We assemble small products at benches where people and machines share the space without fences, and lifting parts between stations is wearing our staff out. Please design a six-axis collaborative robot arm that we can build ourselves and bolt to our existing stands.

1. Carry 7 kg, gripper included, at 911 mm from the base axis to the wrist centre. The load's centre of gravity may lie 140 mm ahead of the tool face and 100 mm off its axis.
2. Return to a taught point within 0.05 mm.
3. Move the tool at up to 1 m/s. Stop when any part of the arm meets a person with 150 N, even after one fault in the sensing.
4. Swing at least 300° at the base, reach a station 650 mm behind it, and turn the tool at least 600°.
5. Hold the load when power fails, and restart without homing.
6. IP67, 0 to 45 °C. No cable or hose may lie outside the arm above its base.
7. Tool face to ISO 9409-1-31.5-4-M5. Near the wrist: 24 V, six sensor inputs, and two switched air circuits at 5 bar.
8. Each stand has four M10 threads on a 256 mm square. Our control cabinet has a six-axis drive amplifier (200 V three-phase, 1.2 kVA in all), 24 V and 5 V supplies, an I/O board, and two safety processors with an RS-485 port each.
9. At most 75 kg with everything that bolts to the stand. Two fitters place it with a hoist.
10. The moving arm is green, so that staff can tell it from our fenced robots.
11. We need 400 a year, at a works cost of no more than EUR 12,000 each.
12. We are a machine shop with an assembly bench. Tooling for the whole arm must stay under EUR 150,000.

---

## What the load asks of each joint

The load's centre lies 80 + 140 mm ahead of the J5 axis and 100 mm aside, so 242 mm away: 7 × 9.81 × 0.242 = 16.6 N m at the wrist. With the arm stretched, it is 862 + 242 = 1,104 mm from the shoulder, which gives 76 N m. I estimate the arm's own weight at another 67 N m there: 10.7 kg at 0.15 m, 3.2 at 0.46, 3.5 at 0.65 and 1.7 at 0.88.

The links are 50 mm (base axis to shoulder), 440 mm (upper arm), and 420 mm with a 35 mm offset (forearm): 50 + 440 + 421.5 = 911.5 mm.

## Feeling a person anywhere on the arm

| Option | Verdict |
|---|---|
| Motor current | 150 N pushed 0.1 m from the shoulder makes 15 N m, a tenth of J2's rating and easily lost in gear friction |
| Torque sensor in each joint | The same short lever, six two-channel sensors to buy, and wider joints |
| One force sensor under the base | Sees 150 N wherever it acts from outside; one sensor to pay for, plus pads against pinching |

The base sensor wins on what it feels; with the pads, its lead on cost must still be checked. A 42CrMo4 body, 20 mm thick, joins hub and ring by four T-shaped legs. I expect only 3 to 5 microstrain at 150 N, so the gauges are semiconductor ones, roughly fifty times as sensitive as foil. Two channels have separate bridges, feeds and processors.

The castings above and below it are ductile iron. Aluminium would grow about 0.04 mm more than steel across the 170 mm seat in 20 K, and strain the gauges. Iron is heavy, but this part doesn't move.

## Gears without play

A planetary gear with 3 arcminutes of play at J2 would move the tool face by 0.8 mm. All six axes therefore use strain wave gears with crossed roller bearings. Belts are allowed only ahead of the gears: 0.1 mm of slack in the J3 belt becomes 0.1 / 15.9 / 120 × 501 = 0.026 mm at the tool face. In the J1 belt it would become 0.1 / 28.6 / 50 × 991 = 0.07 mm, too much, so that belt must run without slack.

| Axis | Static need, N m | Rated / peak, N m | Brake at the joint, N m |
|---|---|---|---|
| J1 | 0; about 122 to bring the load to 1 m/s in 0.1 s (14 kg m² × 8.7 rad/s²) | 76 / 216 | 117 |
| J2 | 143 | 150 / 353 | 300 |
| J3 | 61 | 70 / 113 | 156 |
| J4 | 17 | 19 / 43 | 26 |
| J5 | 17 | 19 / 30 | 26 |
| J6 | 7 | 10 / 30 | 26 |

The brake column is motor brake times ratio, for example 2.5 × 120 at J2. J2 runs closest to its rating, at 95 %, and that rests on estimated link weights. The same 0.1 s ramp, upward, takes J2 to about 143 + 12.2 × 9.1 = 254 N m, within its peak. J3 alone would need 61 + 3.6 × 15.1 = 115 N m, just over its peak, so it ramps a little more slowly.

## Where the motors go

**J1.** A motor on the axis would block the harness. It stands beside the axis and drives a hollow gear by belt, 90:1 in all.

**J2.** A 60 mm motor under the shoulder doesn't fit: only 50 mm lies between the turret's base ring and its saddle floor, before any wall. So a flat motor lies inside the upper arm's hub. It is 70 mm long and its gear 54 mm, in a hub 150 mm wide. The 102 mm motor of J1 would come out through the hub's right face, where the support bearing sits.

**J3.** A motor on the elbow axis would stand 73 mm out of the fork's side. It lies in the upper arm instead, with a belt under the left cover.

**J4 to J6.** One type of 100 W motor serves all three: by belt at J4 and J5, in line at J6.

J2, J3 and J5 each have a ball bearing opposite the gear, so both sides carry the arm.

## An arm that opens to take its elbow

The elbow is 134 mm long over its left boss and bearing spigot, but the fork has only 119 mm between its bosses. A one-piece fork can't take it. The upper arm is split 38 mm right of centre, with two dowels to line up the bearing seats. The hub goes between turret cheeks 155 mm apart, then a centring bush and a hollow trunnion are pushed in from outside.

## Stopping on urethane

Two 36° rubber blocks in the path of J1's dog would leave at most 279° of swing, short of 300°. So the blocks lie in a covered track, and the dog pushes a slider between them. That leaves 340°. Either block takes 6 J with 14 % of squeeze: ½ × 90 MPa × 180 mm² × 39.7 mm × 0.137² = 6.0 J.

J2 also has gravity behind it, about 39 J in all. Its blocks are 11 × 28 mm and 60° long, and squeeze by 23 %. J3's buffers have only 2 cm³ each for about 17 J, against 17 cm³ for J2's 39 J, so they must grow.

## Pieces for 400 arms a year

Eight aluminium housings as die castings would need eight dies at tens of thousands of euros each, far over the tooling limit. Milling hollow housings from solid wastes most of the metal. Sand casting needs only patterns and core boxes, and asks for walls of about 4.5 mm or more and 1.3° of draft. The mill then finishes the seats.

| Pieces | Material | Process |
|---|---|---|
| Base, turret, two arm halves, elbow, extension, forearm, wrist | A356 | Sand cast, milled |
| Sensor pedestal, top plate | Ductile iron | Sand cast, milled |
| Sensing body, J1 dog and slider, J2 key | 42CrMo4 | Milled |
| Mounting plate, sensor box | 6061 | Milled |
| Trunnions, bush, sleeve, pulleys | 6061 | Turned, milled as needed |
| Tool flange | C45 | Turned, milled |
| Turret, arm and elbow covers | PC-ABS | Injection moulded |
| Forearm covers | PBT-GF30 | Injection moulded; glass fibre keeps these flat covers tight on their gaskets |
| Flat lids, connector plate | 5052 | Laser cut; connector plate also threaded on the mill |
| Motor plates, J1 keeper | S235 | Laser cut; motor plates also milled |
| J1 and J2 stop buffers | Urethane | Milled from plate |
| Cable guides | Acetal | Turned or milled |
| Cable brackets | DC01 | Laser cut, bent |
| Sensor board | FR4 | Printed circuit board |
| Gaskets | NBR, sponge rubber | Laser cut |

The six cover moulds are plain two-plate tools. Motors, gears, bearings, seals, belts, valves and connectors are bought.

## The harness stays inside

It rises through a 27 mm tube on J1, passes the hollow J2 trunnion, enters the elbow along J3 and follows J4 through a 15 mm tube. P-clamps hold it on both sides of these joints, and it lies loose in braid between them. The J6 lead crosses J5 as a coil of 1.2 to 1.9 turns with plugs at both ends, because it will wear. Tool socket and valve ports sit on top of the forearm. Four AA cells in the base keep the encoder counts.

## Building and servicing

The sensor is built on its plate. Shoulder, upper arm and forearm are separate groups for the bench. The shoulder goes on the sensor, the upper arm drops between the cheeks, and the forearm is screwed to the elbow from behind. The harness, cells and covers come last. Four M8 eyebolt threads in the turret take the hoist.

## Verdict on each need

1. **7 kg at 911 mm:** reach met, 911.5 mm. Load not shown yet: J2 holds 143 of its rated 150 N m, on estimated link weights. These must be worked out from the model before release; the other axes hold within their ratings.
2. **0.05 mm:** to be tested, the J1 belt first. Tension can't remove the play of HTD teeth in their grooves; above 0.07 mm at the belt, J1 needs a low-play profile.
3. **1 m/s and stop at 150 N:** speed met, since J2's 240°/s is about four times what a stretched arm needs. Contact stop to be tested, once the arm's own inertia force, 14.6 kg m × 9.1 rad/s² = 133 N, is subtracted. Missed for a hand pinched between two of the arm's own links, which the base sensor can't feel. The faces that close on each other must get two-channel pressure-sensitive pads that stop the arm by 150 N. J5 must stop short of its 120° to make room for them, as the wrist comes within 1 to 2 mm of the forearm there; the pads' wiring to the safety processors has to be worked out, and so does their share of the EUR 12,000.
4. **Travel:** met; 340° at the base and 720° at the tool. The rear reach is 440 × sin 66° − 50 + 421.5 = 773 mm.
5. **Power failure:** met; every brake holds more than its static load, and the cells keep position for about 2,500 mAh / 6 mA = 417 hours, or 17 days. For longer shutdowns the encoders' true drain must be had from their maker.
6. **IP67, 0 to 45 °C:** to be tested, sponge gaskets and sensor drift first. The J2 motor's heat in its closed hub must be worked out for 45 °C. Internal cabling met but for the pads: room for their wires inside the arm must be checked.
7. **Tool face and supplies:** met; four M5 threads and a 5 mm pin hole on 31.5 mm, an M12 socket with 24 V and six inputs, and two 5/2 valves on a 4 mm hose, kinds made for 5 bar and more.
8. **Stand and cabinet:** stand (four 11 mm holes on 256 mm) and drive supply met. The base sensor already takes both RS-485 ports, so how the pads reach the safety processors is open. Raising the load at 1 m/s takes about 143 × 0.91 = 130 W at J2, and 254 × 0.91 = 231 W while speeding up, of 1.2 kVA. The buyer must confirm 2.5 A at 24 V and 0.9 A at 5 V.
9. **75 kg:** met as drawn by my sum of all the pieces, 68 kg with the plate. That leaves only 7 kg for the pads, J3 guard, larger buffers and added stops, so the first arm must be weighed with them. Its eyebolts hold 70 kg each sideways (DIN 580).
10. **Green:** met for the castings and covers of the moving arm; the J6 gear and tool flange at its tip are black, the sensor and base grey.
11. **EUR 12,000:** not costed; all pieces and the hours for 400 a year must be priced before release. One sensor, shared wrist motors and laser-cut lids serve it; the pads count against it.
12. **Tooling:** not costed; quotes are needed for six moulds and the patterns of ten castings. Sand patterns and simple moulds serve it.

The open J3 stop leaves a gap of about 13 mm at its limits, a pinch point for the cell's risk assessment. It must get a guard that keeps fingers out over the joint's whole travel; the room for it between fork and elbow has to be worked out.

I accept these weak spots. Changing the J2 motor means taking out the upper arm, and changing the J1 motor or belt means lifting the arm off its sensor. Another point stays open: J4, J5 and J6 have no buffered stops and rely on the controller's limits. They must get stops, and the room for these has to be found.

The model below still lacks the pads, J5's shorter travel, the J3 guard and larger J3 buffers, and the stops at J4 to J6. I can't release it for work beside people until it has them all.

design.py (build123d, millimetres) builds the pieces and their assembly, and ends with product, the parts list, where each made piece names the folder of its shop programs. Its other words: bodies: what moves as one, the first standing still; joins: how the copies of a body hold; joints: a tree, each at 0 in the pose drawn; couples: gears, screws, belts and cables; order: each copy with the way it comes from, and how far; show: about six seconds of the product at work; stands: false if it is held, hung or bolted down; mounted: what a wall, door or bench holds; yearly: how many are made in a year; spec: the ratings, loads, sizes and flows of such a product; drives: what moves each axis; tools: tool points with their payload; harnesses: wires and cables with their ends, holds and runs, cut to length; tolerances: datums, sizes and fits that matter, by piece. Part 1 of 5:

FILE: design.py
"""Six-axis collaborative arm, 7 kg at 911 mm, on a base force sensor."""
import math
from collections import namedtuple
from functools import cache

from build123d import *


# ---------------------------------------------------------------- Patterns
WAYS = {"+X": (1, 0, 0), "-X": (-1, 0, 0), "+Y": (0, 1, 0), "-Y": (0, -1, 0), "+Z": (0, 0, 1), "-Z": (0, 0, -1)}


def on(way, level, points=((0, 0),)):
    """Places on a face that looks along way; points are (y, z), (x, z) or (x, y)."""
    k = "XYZ".index(way[1])
    return [Plane((*p[:k], level, *p[k:]), x_dir=WAYS["+Y" if k == 0 else "+X"], z_dir=WAYS[way]).location for p in points]


def xyz(frame, x=0, y=0, z=0):
    return [round(v, 4) for v in (frame * Pos(x, y, z)).position]


def toward(frame, way):
    return [round(v, 6) for v in (frame * Pos(*WAYS.get(way, way))).position - frame.position]


def polar(radius, angle, at=(0, 0)):
    return (at[0] + radius * math.cos(math.radians(angle)), at[1] + radius * math.sin(math.radians(angle)))


def ring(pcd, count, start=0, at=(0, 0)):
    return [polar(pcd / 2, start + 360 * k / count, at) for k in range(count)]


def grid(us, vs):
    return [(u, v) for u in us for v in vs]


def corners(*points):
    """The circles that round the corners (u, v, radius) of an anticlockwise polygon."""
    circles = []
    for before, (u, v, r), after in zip(points[-1:] + points[:-1], points, points[1:] + points[:1]):
        a, b = ((Vector(p[0], p[1]) - Vector(u, v)).normalized() for p in (before, after))
        centre = Vector(u, v) + (a + b) * (r / abs(a.cross(b).Z))
        circles.append((centre.X, centre.Y, math.copysign(r, b.cross(a).Z)))
    return circles


def oblong(u0, u1, v0, v1, r):
    return corners((u0, v0, r), (u1, v0, r), (u1, v1, r), (u0, v1, r))


def octagon(u0, u1, half, cut, r, cut_v=None):
    """An oblong about v = 0 with its corners cut off."""
    v = half - (cut_v or cut)
    return corners(*[(*p, r) for p in ((u0 + cut, -half), (u1 - cut, -half), (u1, -v), (u1, v), (u1 - cut, half), (u0 + cut, half), (u0, v), (u0, -v))])


# ---------------------------------------------------------------- Axes and pose
SENSOR_H, J2_X, J2_Z, UPPER_ARM, J4_Z, FOREARM, FLANGE_X = 127, 50, 457, 440, 35, 420, 80
POSE = {"J1": -25, "J2": 17.5, "J3": 39, "J4": 0, "J5": 33.5, "J6": 0}
RANGES = {"J1": (-170, 170), "J2": (-66, 100), "J3": (-177, 46), "J4": (-190, 190), "J5": (-120, 120), "J6": (-360, 360)}
J2, J3, J4, J5 = (J2_X, J2_Z), (0, UPPER_ARM), (0, J4_Z), (FOREARM, 0)
DRAFT = 1.3  # on all cast and moulded flanks
WALL, COVER_WALL = 4.5, 2.5
GASKET_T, GASKET_GAP = 1, 0.8  # rubber under small or thick metal plates
FOAM_T, COVER_GAP, COLLAR = 1.5, 1, {3: 5.6, 4: 7}  # foam in the rebates under lids, and under moulded covers, which stand on collars
GATE_POST_D, GATES = 3.3, {"turret": (72, 420), "arm": (18, 330), "elbow": (28, 20), "left": (315, 0), "right": (270, 12)}

LEAD_IN, PILOT_PLAY, DOWEL_PLAY = 0.5, 0.03, 0.05
MILLED_PLAY, SEAT_PLAY = 0.15, 0.06  # for pilots and gear seats that are too large for the boring head
# Each support bearing (C3) has its outer ring in a seat 0 to 0.02 under size, and floats on its journal, which is 0.025 to 0.045 under size once it is hard anodised
SEAT_GRIP, JOURNAL_PLAY, SLEEVE_GRIP, SLEEVE_SWELL, ARM_DOWEL_PLAY = 0.01, 0.06, 0.06, 0.02, 0.02
SEAL_LEAD, SEAL_LEAD_ANGLE, MOUTH_R, CAST_MOUTH_R = 2, 25, 2, 5  # lead-ins that a lip rides over, and edges that the harness passes
PITCH = {3: 0.5, 4: 0.7, 5: 0.8, 6: 1, 8: 1.25, 10: 1.5, 12: 1, 16: 1.5}
CLEARANCE = {3: 3.4, 4: 4.5, 5: 5.5, 6: 6.6, 8: 9, 10: 11}
COUNTERBORE = {3: 6.5, 4: 8, 5: 10, 6: 11, 8: 15, 10: 18}
CAP, BUTTON, GRUB, HEX = "ISO4762", "ISO7380", "ISO4026", "ISO4017"
HEADS = {CAP: {3: (5.5, 3, 2.5), 4: (7, 4, 3), 5: (8.5, 5, 4), 6: (10, 6, 5), 8: (13, 8, 6), 10: (16, 10, 8)},
         BUTTON: {3: (5.7, 1.65, 2), 4: (7.6, 2.2, 2.5)}, GRUB: {3: (3, 0, 1.5), 4: (4, 0, 2)}, HEX: {10: (18.5, 6.4, 16)}}  # diameter, height, key

# ---------------------------------------------------------------- Bought drive units
# The motors are built for this arm, with brake and encoder in one short frame
Motor = namedtuple("Motor", "frame corner_d body_d pilot_d pcd screw flange_t shaft_d shaft_l rotor_d stator_l brake_l encoder_d encoder_l plug")
MOTOR_400 = Motor(60, 80, 60, 50, 70, 5, 7, 14, 25, 32, 54, 28, 50, 20, "Mini-Fit 2x2")
MOTOR_FLAT = Motor(80, 102, 80, 70, 90, 5, 8, 14, 25, 50, 36, 24, 38, 10, "lead")
MOTOR_100 = Motor(40, 51, 38, 30, 45, 3, 5, 8, 15, 21, 38, 22, 38, 10, "Micro-Fit 2x2")
MOTOR_PILOT_H, SIGNAL_PLUG = 2.5, "DF11 2x4"
SOCKETS = {"Mini-Fit 2x2": (9.3, 10, 10), "Micro-Fit 2x2": (6.3, 7.3, 7.3), "DF11 2x4": (4.8, 10.4, 5.4)}  # deep, wide, long
KEYS, KEY_PLAY = {8: (3, 1.2), 14: (5, 2), 25: (3, 1.2), 42: (5, 2)}, 0.3  # parallel key on each shaft: wide, proud

Gear = namedtuple("Gear", "axis start sense length outer_d race_d pitch_d race_at roller hub_d bore_d wall", defaults=[3])
J1_GEAR = Gear("Z", 270, 1, 36, 140, 110, 80, 23, 4, 42, 34)
J2_GEAR = Gear("Y", 22, 1, 54, 112, 84, 80, 45, 3, 32, 14)
J3_GEAR = Gear("Y", 85, -1, 37, 86, 70, 63, 27, 3, 14, 0)
J4_GEAR = Gear("X", 62, 1, 32, 80, 60, 43, 20, 2.5, 25, 19)
J5_GEAR = Gear("Y", 24.5, 1, 17, 76, 55, 43, 11, 1.2, 8, 0)
J6_GEAR = Gear("X", 49, 1, 22, 70, 52, 43, 17, 1.5, 13, 8, 5.5)
J1_TOP, J2_OUT, J3_OUT, J4_OUT, J5_TOP, J6_OUT = (g.start + g.sense * g.length for g in (J1_GEAR, J2_GEAR, J3_GEAR, J4_GEAR, J5_GEAR, J6_GEAR))
J1_RING_Z, J4_RING_X, J5_RING_Y, J5_PCD = 286, 76, 33, 69
J2_PILOT_D, J3_PILOT_D, J5_PILOT_D, J6_PILOT_D, PILOT_H, J2_RECESS = 54, 24, 36, 55, 2, 4
CUP_FLOOR, CAM_FLOOR, CAM_WAY_D, GEAR_CAP_T = {2: 41.5, 3: 22, 6: 15.5}, {2: 3, 6: 2}, 14, 3

Pulley = namedtuple("Pulley", "teeth pitch cord groove_r groove_depth bore_d width rim_t grub belt_w belt_t")
PULLEY_20 = Pulley(20, 5, 0.57, 1.65, 2.2, 14, 12, 1.5, 4, 9, 1.6)  # HTD 5M
PULLEY_36 = Pulley(36, 5, 0.57, 1.65, 2.2, 42, 12, 1.5, 4, 9, 1.6)
PULLEY_24 = Pulley(24, 3, 0.38, 1.05, 1.3, 8, 7, 0.8, 3, 6, 1.2)  # HTD 3M
PULLEY_J4_MOTOR = Pulley(36, 3, 0.38, 1.05, 1.3, 8, 9, 0.8, 3, 6, 1.2)
PULLEY_J4 = PULLEY_J4_MOTOR._replace(bore_d=J4_GEAR.hub_d)
RIM_OVER, J1_BELT_Z, J3_BELT_Y, J4_BELT_X, J5_BELT_Y = 2, 248, 102, 37.5, 45.9
J1_MOTOR, J3_MOTOR, J4_MOTOR, J5_MOTOR = (0, -50.9), (-19, 266), (0, J4_Z - 40.5), (246, 0)
J1_MOTOR_Z, J3_MOTOR_Y, J4_MOTOR_X, J5_MOTOR_Y = 231, 83, 27, 35
MOTOR_PLATE_T, SMALL_PLATE_T, BELT_TAKE_UP = 5, 3, 2
J2_BEARING, J3_BEARING, J5_BEARING = (65, 85, 10), (60, 78, 10), (45, 55, 6)  # 6813, 6812, 6709
J1_SEAL, J2_SEAL, J3_SEAL, SPIGOT_SEAL, J4_SEAL, J5_SEAL = (140, 160, 6), (84, 94, 4), (70, 78, 4), (60, 78, 6), (80, 90, 5), (55, 63, 5)
HUB_SEAL, WRIST_SEAL, SEAL_GAP = (65, 85, 6), (45, 55, 4), 0.3
J1_TUBE, J4_TUBE = (27, 31, 62, 70), (15, 18, 50, 66)  # bore, outside, flange, length under the flange
TUBE_FLANGE_T = 3

# ---------------------------------------------------------------- Plate and force sensor
PLATE_W, PLATE_T, ANCHOR_PITCH, ANCHOR_SUNK, FOOT_PITCH = 300, 30, 256, 11, 176
FOOT_H, NECK_TOP, BRIM_Z, BRIM_EDGE_Z = 28, 76, 78, 112
FOOT_REAR, FOOT_FRONT, SENSOR_HALF, NECK_HALF, BRIM_HALF = -115, 124.5, 117.5, 102, 116
FOOT = octagon(FOOT_REAR - 2, FOOT_FRONT, SENSOR_HALF, 28, 8)
NECK = octagon(-NECK_HALF, NECK_HALF, NECK_HALF, 56, 24)
BRIM, BRIM_TOP = octagon(-BRIM_HALF, BRIM_HALF, SENSOR_HALF, 44, 6), octagon(-97, 97, 97, 8, 5)
PRY_NOTCHES, PRY_R, PRY_H = grid([67], [-SENSOR_HALF, SENSOR_HALF]) + grid([FOOT_FRONT], [-55, 55]), 20, 11
LEG_HOLES = grid([-62, 62], [97])
SENSING_D, SENSING_W, SENSING_Z, SENSING_TOP, SENSING_BORE = 170, 148, 70, 90, 30
STEM_HALF, HUB_REACH, BAR_IN, BAR_T, BAR_HALF, SLOT_W = 8, 38, 56, 4, 30, 7
WELL_D, WELL_FLOOR, DUCT_D, DUCT_Z, BRIM_ROOM_D, BRIM_ROOM_Z, BRIM_HUB_D = 136, 11, 16, 14.5, 184, 110, 66
RELIEF_DEPTH, FOOT_RELIEF_D, BRIM_RELIEF_D, TOOLING_D, FOOT_TOOLING, BRIM_TOOLING = 5, 108, 156, 6.6, ring(84, 4, 45), ring(132, 4, 45)
GAUGE, SHEAR_GAUGE, THERMISTOR, GAUGE_X, SHEAR_GAUGE_X, THERMISTOR_AT = (15, 6, 0.8), (8, 8, 0.8), (8, 6, 0.8), 43, 46, polar(25, 135)
RING_DOWEL, HUB_DOWEL, BASE_DOWELS = polar(76.5, 45), (26, 0), [(62, 85), (-85, -62)]
SENSOR_SEAL = (186, 198, 3)  # bore, outside, thickness
BOX_REAR, BOX_FRONT, BOX_HALF, BOX_BOTTOM, BOX_TOP, BOX_EAR, BOX_EAR_T = -172, FOOT_REAR - GASKET_GAP, 48, 0.5, 26, 64, 5
BOARD_X, BOARD_Z, BOARD_W, BOARD_L, BOARD_T, BOARD_CORNER, BOX_FLOOR = -144, 10, 46, 86, 1.6, 7, 4
BOARD_HOLES = grid([-12, 12], [-38.5, 38.5])
BOX_LID_T, BOX_REBATE = 3, octagon(BOARD_X - 27, BOARD_X + 27, BOX_HALF - 1, 10.8, 5)
SOCKET_X, SOCKET_Z, SENSOR_PLUG_END = -100, 45, -190

# ---------------------------------------------------------------- Base
BASE_HALF, BASE_FOOT_Z, BASE_TOP, BASE_D, BASE_TOP_D, BASE_PITCH = 95, 143, 293, 186, 172, 155
BASE_REAR, REAR_BOX_HALF, REAR_BOX_TOP, PANEL_T, BATTERY_LID_T = -100, 64, 276, 5, 3
PAD_HALF, PAD_Y, PAD_TOP, BATTERY_Y, BATTERY_Z = 49, 94, 266, 89, 209
DECK_Z, STOP_FLOOR, STOP_TOP, STOP_ROOM_D, DECK_BORE, J1_PCD = 261, 269, 280, 156, 72, 130
DOG_R, DOG_W, DOG_T, DOG_ARC, DOG_PIN_ARC, DOG_GROOVE_W = 64, 11, 4, 29, 27, 13  # arcs in degrees each way
TOOTH_IN, TOOTH_OUT, TOOTH_ARC, TOOTH_LOW, TOOTH_HIGH = 58.7, 68.5, 4.4, 270.7, 276.3
SLIDER_R, SLIDER_ANGLE, SLIDER_ARC, SLIDER_TRAVEL, SLIDER_PLAY = 63.5, 30, 22, 10, 0.4  # arc and travel in degrees each way
TRACK_W, TRACK_DEPTH, TRACK_CORNER, TRACK_WALL = 14, 16.5, 4.3, 5
Buffer = namedtuple("Buffer", "radius arc width height")
J1_BUFFER = Buffer(SLIDER_R, 36, 12, 15)
TRACK_ARC, BUFFER_PLAY = SLIDER_ARC + J1_BUFFER.arc, 0.1  # degrees
KEEPER_Z, KEEPER_T, KEEPER_IN, KEEPER_OUT, KEEPER_ARC, KEEPER_SCREW_R = 266.8, 3, 52.8, 77.6, 66, 73.7
SLIDER_FLOOR = KEEPER_Z - TRACK_DEPTH
SLIDER_PAD_Z = SLIDER_FLOOR - TRACK_WALL
CONNECTOR_Z, HAN_L, HAN_W, HAN_H, HOOD_H, GLAND_L, GLAND_PITCH = 208, 93, 43, 29, 60, 25, 42  # industrial connector housing, size 16B (EN 175301-801)
HAN_CUT_OUT = oblong(-17.5, 17.5, CONNECTOR_Z - 41, CONNECTOR_Z + 41, 3)
CONNECTOR_PLATE, CONNECTOR_WINDOW = oblong(-56, 56, 147, 270, 6), oblong(-45, 45, 158, 258, 12)
AIR_INLET, EARTH_STUD = (34, 180), (-34, 139)
PANEL_X = BASE_REAR - GASKET_GAP - PANEL_T
HAN_PEGS, HAN_PEG_D = grid([PANEL_X - HAN_H - 8], [CONNECTOR_Z - 24, CONNECTOR_Z + 24]), 5
BATTERY_LID, BATTERY_WINDOW = oblong(-41, 41, 158, 260, 6), oblong(-33, 33, BATTERY_Z - 30, BATTERY_Z + 30, 5.5)
BATTERY_FLANGE, BATTERY_SEAT, BATTERY_FLANGE_T, BATTERY_LAND = oblong(-35, 35, BATTERY_Z - 38, BATTERY_Z + 38, 11), 85, 2, 4.5
BATTERY_DEPTH, CELL_D, CELL_L, CELL_PITCH, CELL_TOP = 19, 14.3, 50.3, 15, BATTERY_Y - 0.7  # AA cells

# ---------------------------------------------------------------- Turret
TURRET_Z, CHEEK_IN, CHEEK_SEAM, CHEEK_EDGE, CHEEK_OUT, CHEEK_BEVEL, HUB_R = 294.5, 77.5, 97, 104, 117.5, 15, 65
CHEEK = [(*J2, HUB_R + 2), (-316, 525, -300), (-58, 296, 31), (-60, 250, 30), (62, 270, 30), (135, 352, -60)]
TURRET_FLARE, TURRET_RAKE = 24, 11  # degrees from upright
SADDLE = [(-110, 335, 14), (-25, 374, 14), (20, 374, 14), (130, 270, 70)]  # x, floor and corner radius between the cheeks
LUGS, LUG_D, LUG_Y, LUG_THREAD = [(44, 315), (-34, 315)], 22, 96, 16  # for DIN 580 M8 eyebolts
CREST_PAD, CREST_PAD_Z = oblong(14, 34, -23, 23, 4), (358, 377)  # a level pad on the front edge of the floor's crest; its root and top
CAP_D, CAP_T, CAP_PCD, CAP_REBATE_D, CAP_ROOM_D, CHEEK_WEB_Y = 100, 3, 91, 86, 79, 88
CAP_Y = CHEEK_OUT - CAP_T - 1.6
CHEEK_FLOOR, TURRET_THROAT, TURRET_RING_Z = -84, 112, 324
TRUNNION_BORE, TRUNNION_PILOT_D, TRUNNION_PCD, TRUNNION_FLANGE_D, TRUNNION_FLANGE_T = 58, 68, 78, 86, 4
BUSH_BORE, BUSH_FLANGE_D, BUSH_FLANGE_T = 44, 78, 5
STOP_R, STOP_ANGLE, STOP_GROOVE_W, STOP_GROOVE_DEPTH, STOP_OVERRUN, STOP_SEAT = 53, 282, 13, 30, 1.2, -87.5
J2_BUFFER = Buffer(STOP_R, 60, 11, 28)
STOP_KEY_W, STOP_KEY_H, STOP_KEY_ARC, STOP_KEY_CORNER = 11.5, 41.5, 12, 3.2  # arcs in degrees each way
STOP_HEAD_W, STOP_HEAD_T, STOP_HEAD_ARC = 16, 6, 21

# ---------------------------------------------------------------- Upper arm
HUB_HALF, ARM_SPLIT, ARM_BEVEL = 75, -38, 29
FORK_IN, FORK_SEAM, FORK_EDGE, FORK_OUT, FORK_BEVEL = 72, 93, 100, 113.5, 14
FORK_R, FORK_LOW, FORK_LOW_R, WINDOW_Z = 54, (-16, 252), 50.5, 315
FORK_BOSS_D, FORK_BOSS_Y = 98, 59.5
SHANK = [(0, 0, HUB_R - 1), (433, 215, -400), (*FORK_LOW, FORK_LOW_R - 1), (931, 130, 1000)]
HAUNCH = [(50, 30, 20), (76, 207, 28), (90, 256, 41)]  # y, then z and radius of its lower end
SCOOP_R, SCOOP_ANGLE = 72, 70  # room for the folded forearm
FORK_SCREWS = [polar(46, a, J3) for a in (-5, 80, 165)] + [(-57.3, 270), (28.3, 270), (-18.5, 223.5)]
HUB_ROOM_D, HUB_WALL_Y, J2_WEB_Y, J3_WEB_Y, SUPPORT_FLOOR = 118, -55, 13, 91, -80
J2_BEARING_Y = HUB_SEAL[2] + SEAL_GAP - HUB_HALF
STOP_RING_BORE, STOP_RING_Y, STOP_RING_GAP = 84, STOP_GROOVE_DEPTH - HUB_HALF + 4, 24
J3_STOP_R, J3_BUFFER, J3_BUFFER_ANGLES, J3_LUG_R, J3_LUG_ARC = 58, (16, 10), (223, 307), 70, (-3, 20)
ARM_DOWELS, DOWEL_SLOT = [(44, 66), (-31.5, 304)], 0.5  # one near each joint; the upper one enters a slot that points at the lower
DOWEL_LINE = math.degrees(math.atan2(ARM_DOWELS[1][1] - ARM_DOWELS[0][1], ARM_DOWELS[1][0] - ARM_DOWELS[0][0]))

# ---------------------------------------------------------------- Elbow
ELBOW_FRONT, ELBOW_TOP, ELBOW_HALF, ELBOW_SIDE, ELBOW_BOSS_D = 89, 86.5, 58, 51, 97
ELBOW = corners((-67, -49, 14), (32, -54, 50), (60, -16.5, 25), (130, -16.5, 14), (130, ELBOW_TOP, 14), (-38, ELBOW_TOP, 14), (-77, 18, 110))
ELBOW_SEAM, ELBOW_TILT = -51, 15
ELBOW_BACK = Rot(0, ELBOW_TILT, 0)
SPIGOT_END, SPIGOT_D, SPIGOT_BORE, ELBOW_WEB_Y, ELBOW_WEB_X, ELBOW_THROAT = -76, 55, 51, 41, 55, 45
ELBOW_MOUNT = (60, 0)
J3_PIN, J3_PIN_AT, J3_PIN_SEAT, J3_PIN_GRIP = (12, 32), polar(J3_STOP_R, 19.5), ELBOW_SIDE - 0.5, 14

# ---------------------------------------------------------------- Forearm and wrist
EXTENSION_X, FOREARM_ROOT, FOREARM_HALF, NOSE_R = 90, 175, 49.5, 41.5
SCALLOP_R, SCALLOP_X, SCALLOP_ANGLE, SCALLOP_FLOOR = 260, 132, 57.3, 58.4  # the dished corners of the extension
FOREARM_LEFT, FOREARM_RIGHT, COVER_LEFT, COVER_RIGHT = J5_TOP, -40, 53.5, -46.5
FOREARM_EDGE, FOREARM_FACE_HALF, FOREARM_FACE_R, TAPER_X = 30, 42.5, 40.5, 310
CROWN_X, CROWN_R, CROWN_BEVEL = 238, 31, 7
COVER_RIBS, RIB_HALF, RIB_T = (285, 378), 6, 1.5  # inside the J5 belt; they keep a pushed cover off the pulleys
WRIST_GAP, WRIST_WINDOW_X = 26, 346
ROOT_PILOT_D, ROOT_PILOT_H, ROOT_THROAT, ROOT_FLANGE_T, ROOT_DOWEL = 62, 3, 46, 8, (0, 40)
FOREARM_ROOM_Y, CHANNEL_Y, J5_BEARING_Y, TRUNNION_FACE = -31, -37, -31, -24
J5_SEAL_Y, WRIST_SEAL_Y, SEAL_SHOULDER = J5_RING_Y - SEAL_GAP - J5_SEAL[2], J5_BEARING_Y + SEAL_GAP + WRIST_SEAL[2], 2  # floors of the seals' seats
WRIST_PILOT_D, WRIST_PILOT_H, COIL_ROOM_D, COIL_FLOOR = 28, 3, 41, -29
CHANNEL_R, PLUG_WAY_BORE, PLUG_WAY = 29.7, 13, oblong(-12.5, 12.5, -6.7, 6.7, 6)
GUIDE_ROOM_R, GUIDE_RIM_R, GUIDE_FLOOR, GUIDE_TOP, GUIDE_TAIL, GUIDE_PLAY = 24.3, 25.5, -38.3, -41.7, (383, 0, 15.2), 0.3
GUIDE_ENTRY, GUIDE_RELIEF_D, GUIDE_RELIEF = (376, 0, 21), 51, 0.5
SLIP_FILM = (42, 0.25)  # lines the cover over the coil
TOOL_Z, TOOL_PLATE, TOOL_WINDOW, TOOL_SOCKET, VALVE_X = 47.5, oblong(254, 320, -26, 26, 5), oblong(263, 311, -18, 18, 4.5), (274, 0), 297
VALVE_PORTS, VALVE_SIZE, VALVE_PORT_D, VALVE_SOCKET = grid([VALVE_X - 5.5, VALVE_X + 5.5], [-10, 10]), (24, 32, 22), 7, (VALVE_X, -9)
VALVE_EXHAUST, EXHAUST_D, VALVE_COLLAR_D = (VALVE_X, 0), 6, 4.6
TOOL_PLATE_T, TOOL_REBATE, VALVE_TOP = 3, oblong(259, 315, -22, 22, 8.5), TOOL_Z - COVER_GAP
SCREW_WAY_D, PLUG_L = 9.5, 8
WRIST_HALF, WRIST_R, WRIST_TAIL, WRIST_COLLAR_X, WRIST_D, WRIST_BOSS_D = 24.5, 30, -38, 42.5, 70, 59
GAUGE_HOLES, GAUGE_HOLE_D = [(14, 28.5), (45.5, 35.5)], 3  # x and z; they take the pins of the mastering gauge
WRIST_ROOM_D, WRIST_ROOM_END = 40, -22.5
FLANGE_SPIGOT_D, FLANGE_SPIGOT_H, FLANGE_BORE, FLANGE_PCD, FLANGE_PIN_D = 40, 6, 20, 31.5, 5  # ISO 9409-1-31.5-4-M5
FLANGE_DOWEL_D, FLANGE_DOWEL_GRIP = FLANGE_PIN_D + 0.02, 3  # a ground r6 shank in the H7 pin hole
FLANGE_DOWEL_HEAD_D, FLANGE_DOWEL_HEAD_H, FLANGE_DOWEL_ROOM = 8, 3, 0.5

# ---------------------------------------------------------------- Zero marks: two dimples face each other across a joint at its zero
MARK_D, MARK_DEPTH = 2, 0.8
MARKS = {"base": [("-X", -86.4, (0, 288))], "turret": [("-X", -87.3, (0, 298.5)), ("+X", J2_X + 65.1, (84, J2_Z))],
         "upper arm": [("+X", 63.5, (70, 0)), ("+Z", UPPER_ARM + FORK_BOSS_D / 2, (0, 63))], "elbow": [("+Z", 48.2, (0, 55)), ("+Z", ELBOW_TOP, (ELBOW_FRONT - 4, 0))],
         "extension": [("+Z", 51.4, (EXTENSION_X + 4, 0))], "forearm": [("+Z", 40.5, (FOREARM, 29))], "wrist": [("+Z", 29.9, (0, 19))],
         "J6 gear": [("+Z", WRIST_D / 2, (J6_OUT - 3, 0))], "flange": [("+X", FLANGE_X - FLANGE_SPIGOT_H, (0, 32))]}  # way, level, place

# ---------------------------------------------------------------- Cable clamps and their brackets
BRACKET_T, BRACKET_W, BRACKET_REACH, BRACKET_H, BRACKET_HOLE = 2, 12, 18, 50, 44
Clamp = namedtuple("Clamp", "name bore wall width screw reach")
TRUNK_CLAMP, ARM_CLAMP, LEAD_CLAMP = Clamp("Trunk clamp", 12, 1.5, 10, 4, 12), Clamp("Arm clamp", 9.5, 1.5, 10, 4, 10.5), Clamp("Lead clamp", 4.4, 1, 6, 3, 6.3)
CLAMP_TAB = 1.5
EARTH_WASHER = (4.3, 8, 0.5)  # DIN 6798 A, pressed flat: its teeth bite the bare seat under each earth lug
J1_BRACKET, J4_BRACKET = (-38, -26), (BRACKET_REACH + ARM_CLAMP.bore / 2 + ARM_CLAMP.wall, J4_Z + ARM_CLAMP.reach)
Hold = namedtuple("Hold", "clamp body way level at turn")
HOLDS = {"base": Hold(TRUNK_CLAMP, "base", "-X", J1_BRACKET[0] - BRACKET_REACH, (J1_BRACKET[1], J1_MOTOR_Z - BRACKET_HOLE), 0),
         "cheek": Hold(TRUNK_CLAMP, "turret", "-Y", CHEEK_FLOOR - 5, (-2, 391), -24),
         "waist": Hold(TRUNK_CLAMP, "upper arm", "-Y", -52, (-42, 245), 0),
         "fork": Hold(ARM_CLAMP, "upper arm", "-Y", SUPPORT_FLOOR, (-24, 338), 0),
         "elbow": Hold(ARM_CLAMP, "elbow", "-Y", J4_BRACKET[0] - BRACKET_REACH, (J4_MOTOR_X - BRACKET_HOLE, J4_BRACKET[1]), -90),
         "belly": Hold(ARM_CLAMP, "forearm", "-Y", 13, (281, -23), -90),
         "shank": Hold(LEAD_CLAMP, "upper arm", "-Y", 56, (-22, 150), 0),
         "nose": Hold(LEAD_CLAMP, "forearm", "-Y", CHANNEL_Y, (360, -4), 105),
         "wrist": Hold(LEAD_CLAMP, "wrist", "-Y", COIL_FLOOR, (0, -9.2), -90)}

# ---------------------------------------------------------------- Screws: the heads look along way and bear at head, the thread starts at face
Screws = namedtuple("Screws", "body standard d length way head face points frame", defaults=[Location()])


def square(pitch):
    return grid([-pitch / 2, pitch / 2], [-pitch / 2, pitch / 2])


def motor_screws(body, motor, length, way, face, at):
    return Screws(body, CAP, motor.screw, length, way, face + sum(WAYS[way]) * motor.flange_t, face, ring(motor.pcd, 4, 45, at))


def earth_screw(body, way, face, at, length=8):
    return Screws(body, BUTTON, 4, length, way, face + sum(WAYS[way]) * EARTH_WASHER[2], face, [at])


def cam_screw(k, standard, d, length, way, shaft_end):
    return Screws(f"J{k} rotor", standard, d, length, way, shaft_end + CAM_FLOOR[k], shaft_end, [(0, 0)])


FOREARM_SCREWS = grid([194, 307], [-36, 36]) + [polar(33.5, a, J5) for a in (-90, 0, 90)]
J1_OUTPUT_HOLES = ring(J1_PCD, 12, 165 + SLIDER_ANGLE)
SCREWS = {
    "Pedestal bolt": Screws("base", HEX, 10, 40, "+Z", FOOT_H - 1.6, 0, square(FOOT_PITCH)),
    "Sensing ring screw": Screws("base", CAP, 8, 35, "+Z", SENSING_TOP, SENSING_Z, ring(153, 4, 33) + ring(153, 4, 57)),
    "Sensing hub screw": Screws("base", CAP, 8, 35, "+Z", SENSING_TOP + 22, SENSING_TOP, ring(48, 8, 22.5)),
    "Sensor box screw": Screws("base", CAP, 4, 12, "-X", BOX_FRONT - BOX_EAR_T, FOOT_REAR, grid([-58.5, 58.5], [DUCT_Z])),
    "Board screw": Screws("base", BUTTON, 3, 6, "+Z", BOARD_Z + BOARD_T, BOARD_Z, [(BOARD_X + x, y) for x, y in BOARD_HOLES]),
    "Sensor lid screw": Screws("base", BUTTON, 3, 8, "+Z", BOX_TOP + BOX_LID_T, BOX_TOP, grid([BOX_REAR + 4.2, BOX_FRONT - 4.2], [4.2 - BOX_HALF, BOX_HALF - 4.2])),
    "Base bolt": Screws("base", CAP, 10, 35, "+Z", BASE_FOOT_Z - 1.6, SENSOR_H, square(BASE_PITCH)),
    "Connector plate screw": Screws("base", BUTTON, 4, 12, "-X", PANEL_X, BASE_REAR, grid([-50.5, 50.5], [153, CONNECTOR_Z, 264])),
    "Connector screw": Screws("base", BUTTON, 4, 10, "-X", PANEL_X - 5, PANEL_X, grid([-16, 16], [CONNECTOR_Z - 51.5, CONNECTOR_Z + 51.5])),
    "Earth screw": earth_screw("base", "-X", BASE_REAR, EARTH_STUD, 10),
    "Plate earth screw": earth_screw("base", "+X", PANEL_X + PANEL_T, (-33, 244), 6),
    "Battery box screw": Screws("base", BUTTON, 3, 8, "+Y", BATTERY_SEAT + BATTERY_FLANGE_T, BATTERY_SEAT, grid([0], [BATTERY_Z - 34, BATTERY_Z + 34])),
    "Battery lid screw": Screws("base", BUTTON, 4, 10, "+Y", BATTERY_Y + BATTERY_LID_T, BATTERY_Y, grid([-34, 34], [165, 253])),
    "J1 deck screw": Screws("base", CAP, 5, 20, "-Z", DECK_Z, J1_GEAR.start, ring(98, 12, 15)),
    "J1 keeper screw": Screws("base", BUTTON, 3, 8, "+Z", KEEPER_Z + KEEPER_T, KEEPER_Z, [polar(KEEPER_SCREW_R, SLIDER_ANGLE + 25 * k) for k in range(-2, 3)]),
    "J1 motor screw": motor_screws("base", MOTOR_400, 12, "-Z", J1_MOTOR_Z, J1_MOTOR),
    "J1 plate screw": Screws("base", CAP, 5, 16, "-Z", J1_MOTOR_Z, J1_MOTOR_Z + MOTOR_PLATE_T, [(-42, -55), (42, -55), (-58, -38), (58, -38)]),
    "Base bracket screw": Screws("base", BUTTON, 4, 6, "-Z", J1_MOTOR_Z - BRACKET_T, J1_MOTOR_Z, [J1_BRACKET]),
    "Base earth screw": earth_screw("base", "-X", BASE_REAR + 8, (-36, 167)),
    "J1 output screw": Screws("turret", CAP, 5, 30, "-Z", J1_RING_Z, J1_TOP, J1_OUTPUT_HOLES[2:]),
    "J1 dog screw": Screws("turret", CAP, 5, 35, "-Z", J1_RING_Z - DOG_T, J1_TOP, J1_OUTPUT_HOLES[:2]),
    "J1 tube screw": Screws("turret", BUTTON, 4, 8, "+Z", J1_TOP + TUBE_FLANGE_T, J1_TOP, ring(49, 3)),
    "J2 output screw": Screws("turret", CAP, 6, 25, "+Y", CHEEK_WEB_Y + BUSH_FLANGE_T, J2_OUT, ring(68, 12, 15, J2)),
    "J2 cap screw": Screws("turret", BUTTON, 3, 8, "+Y", CAP_Y + CAP_T, CAP_Y, ring(CAP_PCD, 4, 45, J2)),
    "J2 trunnion screw": Screws("turret", BUTTON, 4, 10, "-Y", CHEEK_FLOOR - TRUNNION_FLANGE_T, CHEEK_FLOOR, ring(TRUNNION_PCD, 6, 30, J2)),
    "J2 stop screw": Screws("turret", CAP, 5, 16, "-Y", STOP_SEAT - STOP_HEAD_T, STOP_SEAT, [polar(STOP_R, STOP_ANGLE + s * STOP_HEAD_ARC, J2) for s in (-1, 1)]),
    "Turret earth screw": earth_screw("turret", "-Y", CHEEK_FLOOR, (-4, 440), 6),
    "Turret cover screw": Screws("turret", CAP, 4, 10, "-Y", -CHEEK_SEAM - COVER_GAP - COVER_WALL, -CHEEK_SEAM, [polar(58, 116, J2), polar(58, 22, J2), (66, 374), (-37, 388)]),
    "J2 gear screw": Screws("upper arm", CAP, 5, 20, "-Y", J2_WEB_Y, J2_GEAR.start, ring(103, 4) + ring(103, 4, 20) + ring(103, 4, -20)),
    "J2 motor screw": motor_screws("upper arm", MOTOR_FLAT, 16, "-Y", J2_GEAR.start, (0, 0)),
    "J2 cam screw": cam_screw(2, CAP, 5, 12, "+Y", J2_GEAR.start + MOTOR_FLAT.shaft_l),
    "J3 gear screw": Screws("upper arm", CAP, 4, 12, "+Y", J3_WEB_Y, J3_GEAR.start, ring(75, 12, 5, J3)),
    "J3 motor screw": motor_screws("upper arm", MOTOR_400, 12, "-Y", J3_MOTOR_Y, J3_MOTOR),
    "J3 plate screw": Screws("upper arm", CAP, 4, 12, "+Y", J3_MOTOR_Y + MOTOR_PLATE_T, J3_MOTOR_Y, [(-32, 230), (-4, 230), (-40, 305), (2, 305)]),
    "Support screw": Screws("upper arm", CAP, 5, 20, "-Y", ARM_SPLIT - 8, ARM_SPLIT, [(-56, 200), (22, 200), (-57, 110), (34, 110)]),
    "Fork screw": Screws("upper arm", CAP, 5, 20, "-Y", ARM_SPLIT - 8, ARM_SPLIT, [(-45, 304), (-18, 304)]),
    "Left arm cover screw": Screws("upper arm", CAP, 4, 10, "+Y", FORK_SEAM + COVER_GAP + COVER_WALL, FORK_SEAM, FORK_SCREWS),
    "Right arm cover screw": Screws("upper arm", CAP, 4, 10, "-Y", -FORK_SEAM - COVER_GAP - COVER_WALL, -FORK_SEAM, FORK_SCREWS),
    "J3 output screw": Screws("elbow", CAP, 5, 16, "-Y", ELBOW_WEB_Y, J3_OUT, ring(39, 10)),
    "J4 gear screw": Screws("elbow", CAP, 3, 12, "-X", ELBOW_WEB_X, J4_GEAR.start, ring(53, 12, 15, J4)),
    "J4 motor screw": motor_screws("elbow", MOTOR_100, 8, "-X", J4_MOTOR_X, J4_MOTOR),
    "J4 plate screw": Screws("elbow", CAP, 4, 10, "-X", J4_MOTOR_X, J4_MOTOR_X + SMALL_PLATE_T, grid([-29.5, 29.5], [J4_MOTOR[1] - 1, J4_MOTOR[1] + 9])),
    "Elbow bracket screw": Screws("elbow", BUTTON, 4, 6, "-X", J4_MOTOR_X - BRACKET_T, J4_MOTOR_X, [J4_BRACKET]),
    "Elbow earth screw": earth_screw("elbow", "-X", 5, (29, 68)),
    "Elbow cover screw": Screws("elbow", CAP, 3, 8, "-X", ELBOW_SEAM - COVER_GAP - COVER_WALL, ELBOW_SEAM, grid([-43, 43], [-38, 62]), ELBOW_BACK),
    "J4 output screw": Screws("forearm", CAP, 3, 25, "-X", J4_RING_X, J4_OUT, ring(73, 12)),
    "J4 tube screw": Screws("forearm", BUTTON, 4, 8, "+X", J4_OUT + TUBE_FLANGE_T, J4_OUT, ring(36, 2)),
    "Extension screw": Screws("forearm", CAP, 5, 16, "-X", FOREARM_ROOT - ROOT_FLANGE_T + 1.5, FOREARM_ROOT, grid([-29, 29], [-36, 36])),
    "J5 gear screw": Screws("forearm", CAP, 3, 10, "+Y", J5_RING_Y + 5, J5_RING_Y, ring(J5_PCD, 8, 22.5, J5)),
    "J5 motor screw": motor_screws("forearm", MOTOR_100, 8, "-Y", J5_MOTOR_Y, J5_MOTOR),
    "J5 plate screw": Screws("forearm", CAP, 3, 8, "+Y", J5_MOTOR_Y + SMALL_PLATE_T, J5_MOTOR_Y, grid([J5_MOTOR[0] - 28, J5_MOTOR[0] + 28], [-15, 15])),
    "Forearm earth screw": earth_screw("forearm", "-Y", CHANNEL_Y, (348, -15)),
    "Tool plate screw": Screws("forearm", BUTTON, 3, 8, "+Z", TOOL_Z + TOOL_PLATE_T, TOOL_Z, grid([258.5, 315.5], [-21.5, 21.5])),
    "Valve screw": Screws("forearm", BUTTON, 3, 8, "+Z", TOOL_Z + TOOL_PLATE_T, TOOL_Z, grid([VALVE_X - 7.5, VALVE_X + 7.5], [0])),
    "Left forearm cover screw": Screws("forearm", BUTTON, 3, 8, "+Y", FOREARM_LEFT + COVER_GAP + COVER_WALL, FOREARM_LEFT, FOREARM_SCREWS[:4]),
    "Nose screw": Screws("forearm", BUTTON, 3, 8, "+Y", FOREARM_LEFT + COVER_GAP + COVER_WALL, J5_TOP, FOREARM_SCREWS[4:]),
    "Right forearm cover screw": Screws("forearm", BUTTON, 3, 8, "-Y", FOREARM_RIGHT - COVER_GAP - COVER_WALL, FOREARM_RIGHT, FOREARM_SCREWS),
    "J5 output screw": Screws("wrist", CAP, 3, 40, "-Y", WRIST_HALF - 33, WRIST_HALF, [polar(24.4, s * a) for s in (1, -1) for a in (70, 90, 110)]),
    "J5 trunnion screw": Screws("wrist", BUTTON, 3, 8, "-Y", COIL_FLOOR + 2, TRUNNION_FACE, [polar(16.8, s * a) for s in (1, -1) for a in (55, 125)]),
    "J6 motor screw": motor_screws("wrist", MOTOR_100, 8, "-X", J6_GEAR.start, (0, 0)),
    "J6 cam screw": cam_screw(6, BUTTON, 3, 8, "+X", J6_GEAR.start + MOTOR_100.shaft_l),
    "J6 gear screw": Screws("wrist", CAP, 3, 20, "+X", J6_GEAR.start + 14.5, J6_GEAR.start, ring(62.4, 6)),
    "Flange screw": Screws("flange", CAP, 3, 8, "+X", J6_OUT + 4.2, J6_OUT, [polar(15, a + s * 15) for a in (0, 180, 270) for s in (-1, 1)]),
}
SCREWS |= {f"{name.capitalize()} clamp screw": Screws(h.body, BUTTON, h.clamp.screw, 6, h.way, h.level - CLAMP_TAB, h.level, [h.at]) for name, h in HOLDS.items()}
EARTH_SCREWS = [name for name in SCREWS if "earth" in name.lower()]
ARM_BOSSES = SCREWS["Support screw"].points + SCREWS["Fork screw"].points + ARM_DOWELS
FOOT_DOWELS = grid([0], [-90, 90])

# ---------------------------------------------------------------- Frames of the links
AT_BASE = Pos(0, 0, PLATE_T)
AT_TURRET = AT_BASE * Rot(0, 0, POSE["J1"])
AT_ARM = AT_TURRET * Pos(J2_X, 0, J2_Z) * Rot(0, POSE["J2"], 0)
AT_ELBOW = AT_ARM * Pos(0, 0, UPPER_ARM) * Rot(0, POSE["J3"], 0)
AT_FOREARM = AT_ELBOW * Pos(0, 0, J4_Z) * Rot(POSE["J4"], 0, 0)
AT_WRIST = AT_FOREARM * Pos(FOREARM, 0, 0) * Rot(0, POSE["J5"], 0)
AT_FLANGE = AT_WRIST * Rot(POSE["J6"], 0, 0)
FRAMES = {"base": AT_BASE, "turret": AT_TURRET, "upper arm": AT_ARM, "elbow": AT_ELBOW, "forearm": AT_FOREARM, "wrist": AT_WRIST, "flange": AT_FLANGE,
          "J2 rotor": AT_ARM, "J6 rotor": AT_WRIST}


# ---------------------------------------------------------------- Outlines and layered bodies
def outline(circles, inset=0):
    """A face of arcs and tangents round circles (u, v, r), anticlockwise; a negative r is a hollow."""
    rims = [(Vector(u, v), r - inset) for u, v, r in circles]
    if len(rims) == 1:
        return Face(Wire.make_circle(rims[0][1], Plane(rims[0][0])))
    pairs = list(zip(rims, rims[1:] + rims[:1]))
    turns = [math.atan2((b - a).Y, (b - a).X) - math.acos((ra - rb) / (b - a).length) for (a, ra), (b, rb) in pairs]
    edges = []
    for k, ((a, ra), (b, rb)) in enumerate(pairs):
        t0, t1 = turns[k - 1], turns[k]
        sweep_angle = (t1 - t0) % math.tau if ra > 0 else -((t0 - t1) % math.tau)
        n0, middle, n1 = (Vector(math.cos(t), math.sin(t)) for t in (t0, t0 + sweep_angle / 2, t1))
        edges += [Edge.make_three_point_arc(a + n0 * ra, a + middle * ra, a + n1 * ra), Edge.make_line(a + n1 * ra, b + n1 * rb)]
    return Face(Wire(edges))


def arc_slot(radius, first, last, width, at=(0, 0)):
    """A face with round ends that follows an arc from one angle to another."""
    outer, inner = ([polar(radius + s * width / 2, a, at) for a in (first, (first + last) / 2, last)] for s in (1, -1))
    start, finish = (polar(width / 2, a + turn, polar(radius, a, at)) for a, turn in ((first, -90), (last, 90)))
    return Face(Wire([Edge.make_three_point_arc(*arc) for arc in (outer, (outer[2], finish, inner[2]), inner[::-1], (inner[0], start, outer[0]))]))


def sector(radius, first, last, width, r, at=(0, 0)):
    """A face that follows an arc, with rounded corners and flanks that point at the axis."""
    outer, inner = ([polar(radius + s * width / 2, a, at) for a in (first, (first + last) / 2, last)] for s in (1, -1))
    face = Face(Wire([Edge.make_three_point_arc(*outer), Edge.make_line(outer[2], inner[2]), Edge.make_three_point_arc(*inner[::-1]), Edge.make_line(inner[0], outer[0])]))
    return face.fillet_2d(r, face.vertices())


def wedge(inner, outer, first, last, r, at=(0, 0)):
    """A block between two radii, with flanks that point at the axis."""
    return corners(*[(*polar(radius, a, at), r) for radius, a in ((inner, first), (outer, first), (outer, last), (inner, last))])


def level_plane(axis, level):
    """The plane across an axis, with (u, v) = (y, z), (x, z) or (x, y)."""
    return {"X": Plane.YZ.offset(level), "Y": Plane.XZ.offset(-level), "Z": Plane.XY.offset(level)}[axis]


def layered(axis, rows):
    """A solid lofted along an axis through rows (level, circles, inset, blend radius at that level)."""
    rows = sorted(rows, key=lambda row: row[0])
    with BuildPart() as body:
        loft([level_plane(axis, row[0]) * outline(row[1], row[2]) for row in rows], ruled=True)
        k = "XYZ".index(axis)
        for level, _, _, radius in (row for row in rows if len(row) > 3 and row[3] > 0):
            fillet([e for e in body.edges() if all(abs(tuple(e @ t)[k] - level) < 1e-4 for t in (0, 0.5, 1))], radius)
    return body.part


def prism(axis, low, high, circles, inset=0):
    return layered(axis, [(low, circles, inset), (high, circles, inset)])


def turned(axis, profile, at=(0, 0)):
    """A solid of revolution from a closed profile of (diameter, level)."""
    with BuildPart() as body:
        with BuildSketch(Plane.XZ):
            with BuildLine():
                Polyline(*[(d / 2, level) for d, level in profile], close=True)
            make_face()
        revolve(axis=Axis.Z)
    return on("+" + axis, 0, [at])[0] * body.part


def rod(axis, low, high, d, at=(0, 0), bore_d=0):
    return turned(axis, [(bore_d, low), (d, low), (d, high), (bore_d, high)], at)


def flare(axis, face, inward, d, r=CAST_MOUTH_R):
    """Rounds the mouth of a cored bore that runs from a face along the axis (inward 1) or against it (-1)."""
    with BuildPart() as mouth:
        with BuildSketch(Plane.XZ):
            Polygon((0, -1), (d / 2 + r, -1), (d / 2 + r, r), (0, r), align=None)
            with Locations((d / 2 + r, r)):
                Circle(r, mode=Mode.SUBTRACT)
        revolve(axis=Axis.Z)
    return on("+-"[inward < 0] + axis, face)[0] * mouth.part


def slab(axis, low, high):
    return rod(axis, low, high, 3000)


def lean(height):
    """How far a drafted wall leans in over this height."""
    return abs(height) * math.tan(math.radians(DRAFT))


# ---------------------------------------------------------------- Machined features: each cuts the part being built, and is listed for its program
CUTS = []


def cut(kind, name, spots, profile, **sizes):
    CUTS.append(dict(kind=kind, name=name, spots=spots, **sizes))
    tool = turned("Z", profile)
    with Locations(*spots):
        add(tool, mode=Mode.SUBTRACT)


def faced(name, way, level, frame=Location()):
    cut("face", name, [frame * on(way, level)[0]], [(0, 0), (3000, 0), (3000, 300), (0, 300)])


def bored(name, way, top, floor, d, at=(0, 0), fit=False):
    depth, lead = abs(top - floor), LEAD_IN * fit
    mouth = [(d + 2 * lead, 0), (d, -lead)] if fit else [(d, 0)]
    cut("bore", name, on(way, top, [at]), [(0, 0), *mouth, (d, -depth), (0, -depth)], d=d, depth=depth, fit=fit)


def chamfered(name, way, top, d, size, at=(0, 0)):
    """Breaks the mouth of a bore."""
    cut("chamfer", name, on(way, top, [at]), [(0, 0), (d + 2 * size, 0), (d, -size), (0, -size)], d=d, depth=size, lead=size)


def spigot(name, way, top, floor, d, clear_d, at=(0, 0)):
    """Leaves a pilot of diameter d standing on a shoulder."""
    depth = abs(top - floor)
    cut("spigot", name, on(way, top, [at]), [(d - 2 * LEAD_IN, 0), (clear_d, 0), (clear_d, -depth), (d, -depth), (d, -LEAD_IN)], d=d, depth=depth, clear_d=clear_d)


def pocket(name, way, top, floor, shape, cutter):
    shape = outline(shape) if isinstance(shape, list) else shape
    bottom = level_plane(way[1], floor) * shape
    CUTS.append(dict(kind="pocket", name=name, spots=on(way, top), depth=abs(top - floor), shape=bottom, cutter=cutter))
    extrude(bottom, amount=abs(top - floor), dir=WAYS[way], mode=Mode.SUBTRACT)


def spot_faced(name, spots, d, height):
    cut("spot", name, [s * Pos(0, 0, height) for s in spots], [(0, 0), (d, 0), (d, -height), (0, -height)], d=d, depth=height)


def drill_point(d):
    return d / 2 * math.tan(math.radians(20))


def drilled(name, spots, d, depth):
    cut("drill", name, spots, [(0, 0), (d, 0), (d, -depth), (0, -depth - drill_point(d))], d=d, depth=depth)

def reamed(name, spots, d, depth, run_out=1):
    core, deep = round(20 * d - 4) / 20, depth + run_out
    cut("ream", name, spots, [(0, 0), (d, 0), (d, -depth), (core, -depth), (core, -deep), (0, -deep - drill_point(core))], d=d, depth=depth, core=core, deep=deep)


def threaded(name, spots, d, depth, deep=0):
    core, deep = d - PITCH[d], max(deep, depth + 1.5 * PITCH[d] + 0.2)
    cut("tap", name, spots, [(0, 0), (d, 0), (d, -depth), (core, -depth), (core, -deep), (0, -deep - drill_point(core))], d=d, depth=depth, core=core, deep=deep)


def heads(name):
    s = SCREWS[name]
    return [s.frame * spot for spot in on(s.way, s.head, s.points)]


def mouths(name):
    s = SCREWS[name]
    return [s.frame * spot for spot in on(s.way, s.face, s.points)]


def thread_depth(name):
    s = SCREWS[name]
    return round(s.length - abs(s.head - s.face) + 1.5 * PITCH[s.d] + 0.15, 1)


def tap_for(*names, through=0):
    for name in names:
        d = SCREWS[name].d
        threaded(name, mouths(name), d, through + 2 * PITCH[d] if through else thread_depth(name))


def clear_for(*names, sunk=0, from_behind=False):
    """Clearance holes for these screws; sunk is the height of their counterbore."""
    for name in names:
        s = SCREWS[name]
        if sunk:
            spot_faced(name, heads(name), COUNTERBORE[s.d], sunk)
        drilled(name, [m * Rot(180, 0, 0) for m in mouths(name)] if from_behind else heads(name), CLEARANCE[s.d], abs(s.head - s.face) + 0.2)


def zero_marks(link):
    for way, level, at in MARKS[link]:
        drilled("Zero marks", on(way, level + sum(WAYS[way]) * LEAD_IN, [at]), MARK_D, MARK_DEPTH + LEAD_IN)


def bosses(name, d, low, high, taper=0):
    """Columns round the screws of a set, to take out of a room."""
    s = SCREWS[name]
    return [s.frame * turned(s.way[1], [(0, low), (d, low), (d + taper, high), (0, high)], p) for p in s.points]


# ---------------------------------------------------------------- Skins: with a wall, each gives the room inside it
@cache
def pedestal_skin():
    with BuildPart() as skin:
        add(layered("Z", [(-2, FOOT, 0), (FOOT_H, FOOT, lean(FOOT_H + 2), 2)]))
        add(layered("Z", [(FOOT_H - 1, NECK, 0), (NECK_TOP + 2, NECK, lean(NECK_TOP - FOOT_H))]))
        fillet(skin.faces().filter_by(Plane.XY).sort_by(Axis.Z)[1].inner_wires()[0].edges(), 3)
    return skin.part


@cache
def brim_skin():
    return layered("Z", [(BRIM_Z - 2, BRIM, 0), (BRIM_EDGE_Z, BRIM, lean(BRIM_EDGE_Z - BRIM_Z)), (SENSOR_H + 2, BRIM_TOP, 0)])


@cache
def base_skin():
    foot, root = oblong(-BASE_HALF, BASE_HALF, -BASE_HALF, BASE_HALF, 15), SENSOR_H - 2
    box, pads = oblong(BASE_REAR - 5, 0, -REAR_BOX_HALF, REAR_BOX_HALF, 7), oblong(-PAD_HALF, PAD_HALF, -PAD_Y, PAD_Y, 7)
    with BuildPart() as skin:
        add(turned("Z", [(0, root), (BASE_D, root), (BASE_TOP_D, BASE_TOP + 2), (0, BASE_TOP + 2)]))
        add([layered("Z", [(root, shape, 0), (top, shape, lean(top - root), r)]) for shape, top, r in ((box, REAR_BOX_TOP, 3), (pads, PAD_TOP, 2))])
        fillet([edge for edge in skin.edges(Select.NEW) if edge.center().Z > BASE_FOOT_Z], 4)
        add(layered("Z", [(root, foot, 0), (BASE_FOOT_Z, foot, lean(BASE_FOOT_Z - root), 1.2)]))
    return skin.part


@cache
def turret_skin(wall=0):
    rows = [(0, CHEEK, wall)]
    for s in (1, -1):
        rows += [(s * (CHEEK_EDGE - 0.4 * wall), CHEEK, lean(CHEEK_EDGE) + wall, 9 - wall), (s * (CHEEK_OUT - wall), CHEEK, CHEEK_BEVEL + 0.4 * wall, 7 - wall)]
    rise = J2_Z + HUB_R + 10 - TURRET_Z
    with BuildPart() as skin:
        for height in (-6, rise):
            with BuildSketch(Plane.XY.offset(TURRET_Z + height)):
                with Locations((height * math.tan(math.radians(TURRET_RAKE)), 0)):
                    Circle(BASE_TOP_D / 2 - 1.1 * wall + height * math.tan(math.radians(TURRET_FLARE)))
        loft(ruled=True)
        add(layered("Y", rows), mode=Mode.INTERSECT)
    return skin.part


@cache
def turret_saddle(wall=0):
    return layered("X", [(x, oblong(-CHEEK_IN - wall, CHEEK_IN + wall, floor - 1.4 * wall, J2_Z + 150, r + wall), 0) for x, floor, r in SADDLE])


def fork_outline(rise=0):
    """A fork plate's outline, with its lower end moved up between the same flanks."""
    t = rise / math.dist(FORK_LOW, J3)
    return [(*J3, FORK_R), tuple(a + (b - a) * t for a, b in zip((*FORK_LOW, FORK_LOW_R), (*J3, FORK_R)))]


@cache
def fork_skin(wall=0):
    rows = [(0, fork_outline(), wall)]
    for s in (1, -1):
        rows += [(s * (FORK_IN - 12), fork_outline(), lean(FORK_IN - 12) + wall),
                 (s * (FORK_EDGE - 0.4 * wall), fork_outline(14), lean(FORK_EDGE - 0.4 * wall) + wall, 0 if wall else 9),
                 (s * (FORK_OUT - wall), fork_outline(14), FORK_BEVEL + 0.4 * wall, 0 if wall else 7)]
    return layered("Y", rows)


@cache
def shank_skin(wall=0):
    rows = [(0, SHANK, wall)]
    for s in (1, -1):
        rows += [(s * (44 - 0.4 * wall), SHANK, lean(44) + wall, 30 - wall), (s * (HUB_HALF - 1 - wall), SHANK, ARM_BEVEL + 0.4 * wall, 20 - wall)]
    return layered("Y", rows)


def haunch(side):
    """Blends the shank into the lower end of a fork plate."""
    x, top = FORK_LOW[0], (FORK_LOW[0], FORK_LOW[1] + 18, FORK_LOW_R - 4)
    with BuildPart() as blend:
        loft([level_plane("Y", side * y) * outline([top, (x, z, r)]) for y, z, r in HAUNCH])
    return blend.part


@cache
def arm_skin():
    end_d = 2 * (HUB_R - lean(HUB_HALF + 2))
    with BuildPart() as skin:
        add(shank_skin())
        add([fork_skin(), haunch(1), haunch(-1)])
        add(turned("Y", [(0, -HUB_HALF - 2), (end_d, -HUB_HALF - 2), (2 * HUB_R, 0), (end_d, HUB_HALF + 2), (0, HUB_HALF + 2)]))
    return skin.part


@cache
def arm_window(wall=0):
    """The gap between the fork's plates, and the scoop below it."""
    folded = Pos(0, 0, UPPER_ARM) * Rot(0, SCOOP_ANGLE, 0)
    with BuildPart() as gap:
        add(folded * rod("X", 100, 300, 2 * (SCOOP_R + wall) - 1, J4))
        add(prism("X", -100, 100, oblong(-FORK_IN, FORK_IN, WINDOW_Z, UPPER_ARM + 120, 30), -wall))
        for s in (1, -1):
            add(rod("Y", s * (FORK_BOSS_Y - 1.5), s * FORK_SEAM, FORK_BOSS_D, J3), mode=Mode.SUBTRACT)
        for s, angle in zip((1, -1), () if wall else J3_BUFFER_ANGLES):  # lugs behind the J3 buffers
            lug = wedge(FORK_BOSS_D / 2 - 3, J3_LUG_R, *sorted(angle + s * a for a in J3_LUG_ARC), 2, J3)
            add(prism("Y", FORK_BOSS_Y + 0.5, FORK_IN + 1, lug), mode=Mode.SUBTRACT)
    return gap.part


@cache
def elbow_skin(wall=0):
    rows = [(0, ELBOW, wall)]
    for s in (1, -1):
        rows += [(s * (ELBOW_SIDE - 14 - 0.4 * wall), ELBOW, lean(ELBOW_SIDE - 14) + wall, 10 - wall), (s * (ELBOW_SIDE - wall), ELBOW, 9 + 0.4 * wall, 5 - wall)]
    return layered("Y", rows)


@cache
def extension_skin(wall=0):
    rear = octagon(-ELBOW_SIDE + 1, ELBOW_SIDE, FOREARM_HALF + 2, 14, 8, 9)
    front = octagon(COVER_RIGHT + 2, -COVER_RIGHT, FOREARM_HALF, 14, 8, 9)
    return layered("X", [(EXTENSION_X - 2, rear, wall), (FOREARM_ROOT + 5, front, wall)])


def scallops(wall=0):
    """Rollers that dish the extension's four bevels, and lean with them."""
    places = [Rot(a, 0, 0) * Pos(SCALLOP_X, SCALLOP_FLOOR, 0) * Rot(0, 0, -2.7) for a in (SCALLOP_ANGLE, 180 - SCALLOP_ANGLE, SCALLOP_ANGLE - 180, -SCALLOP_ANGLE)]
    return [Pos(0, 0.75, 0) * place * rod("Z", -25, 25, 2 * (SCALLOP_R + wall), (0, SCALLOP_R)) for place in places]


def forearm_outline(half, nose_r, start=FOREARM_ROOT - 20, r=8):
    return [(start + r, r - half, r), (TAPER_X, 400 - half, 400), (*J5, nose_r), (TAPER_X, half - 400, 400), (start + r, half - r, r)]


@cache
def forearm_skin(wall=0):
    middle, face = forearm_outline(FOREARM_HALF, NOSE_R), forearm_outline(FOREARM_FACE_HALF - 1, FOREARM_FACE_R)
    rows = [(0, middle, wall), (FOREARM_LEFT + 2, face, wall), (FOREARM_RIGHT - 1.5, face, wall)]
    return layered("Y", rows + [(s * FOREARM_EDGE, middle, lean(FOREARM_EDGE) + wall) for s in (1, -1)])


@cache
def wrist_window():
    """The gap between the forearm's cheeks, and the notches that the wrist's collar swings into."""
    swing = RANGES["J5"][1] + 3
    foot = polar(NOSE_R, swing, J5)
    tip = polar(26, swing + 90, foot)
    notch = [polar(NOSE_R, a, J5) for a in (swing - 8, swing - 24)] + [polar(WRIST_COLLAR_X, swing - 40, J5), polar(80, 80, J5), polar(45, swing, tip), tip]
    with BuildPart() as gap:
        add(prism("Z", -70, 70, oblong(WRIST_WINDOW_X, FOREARM + 70, -WRIST_GAP, WRIST_GAP, 10)))
        with BuildSketch(Plane.XZ):
            Polygon(*notch, align=None)
            mirror(about=Plane.XZ)
        extrude(amount=WRIST_D / 2 + 1, both=True)
        add(rod("Y", -WRIST_GAP, TRUNNION_FACE - 1.5, WRIST_BOSS_D, J5), mode=Mode.SUBTRACT)  # a pad behind the right seal
    return gap.part
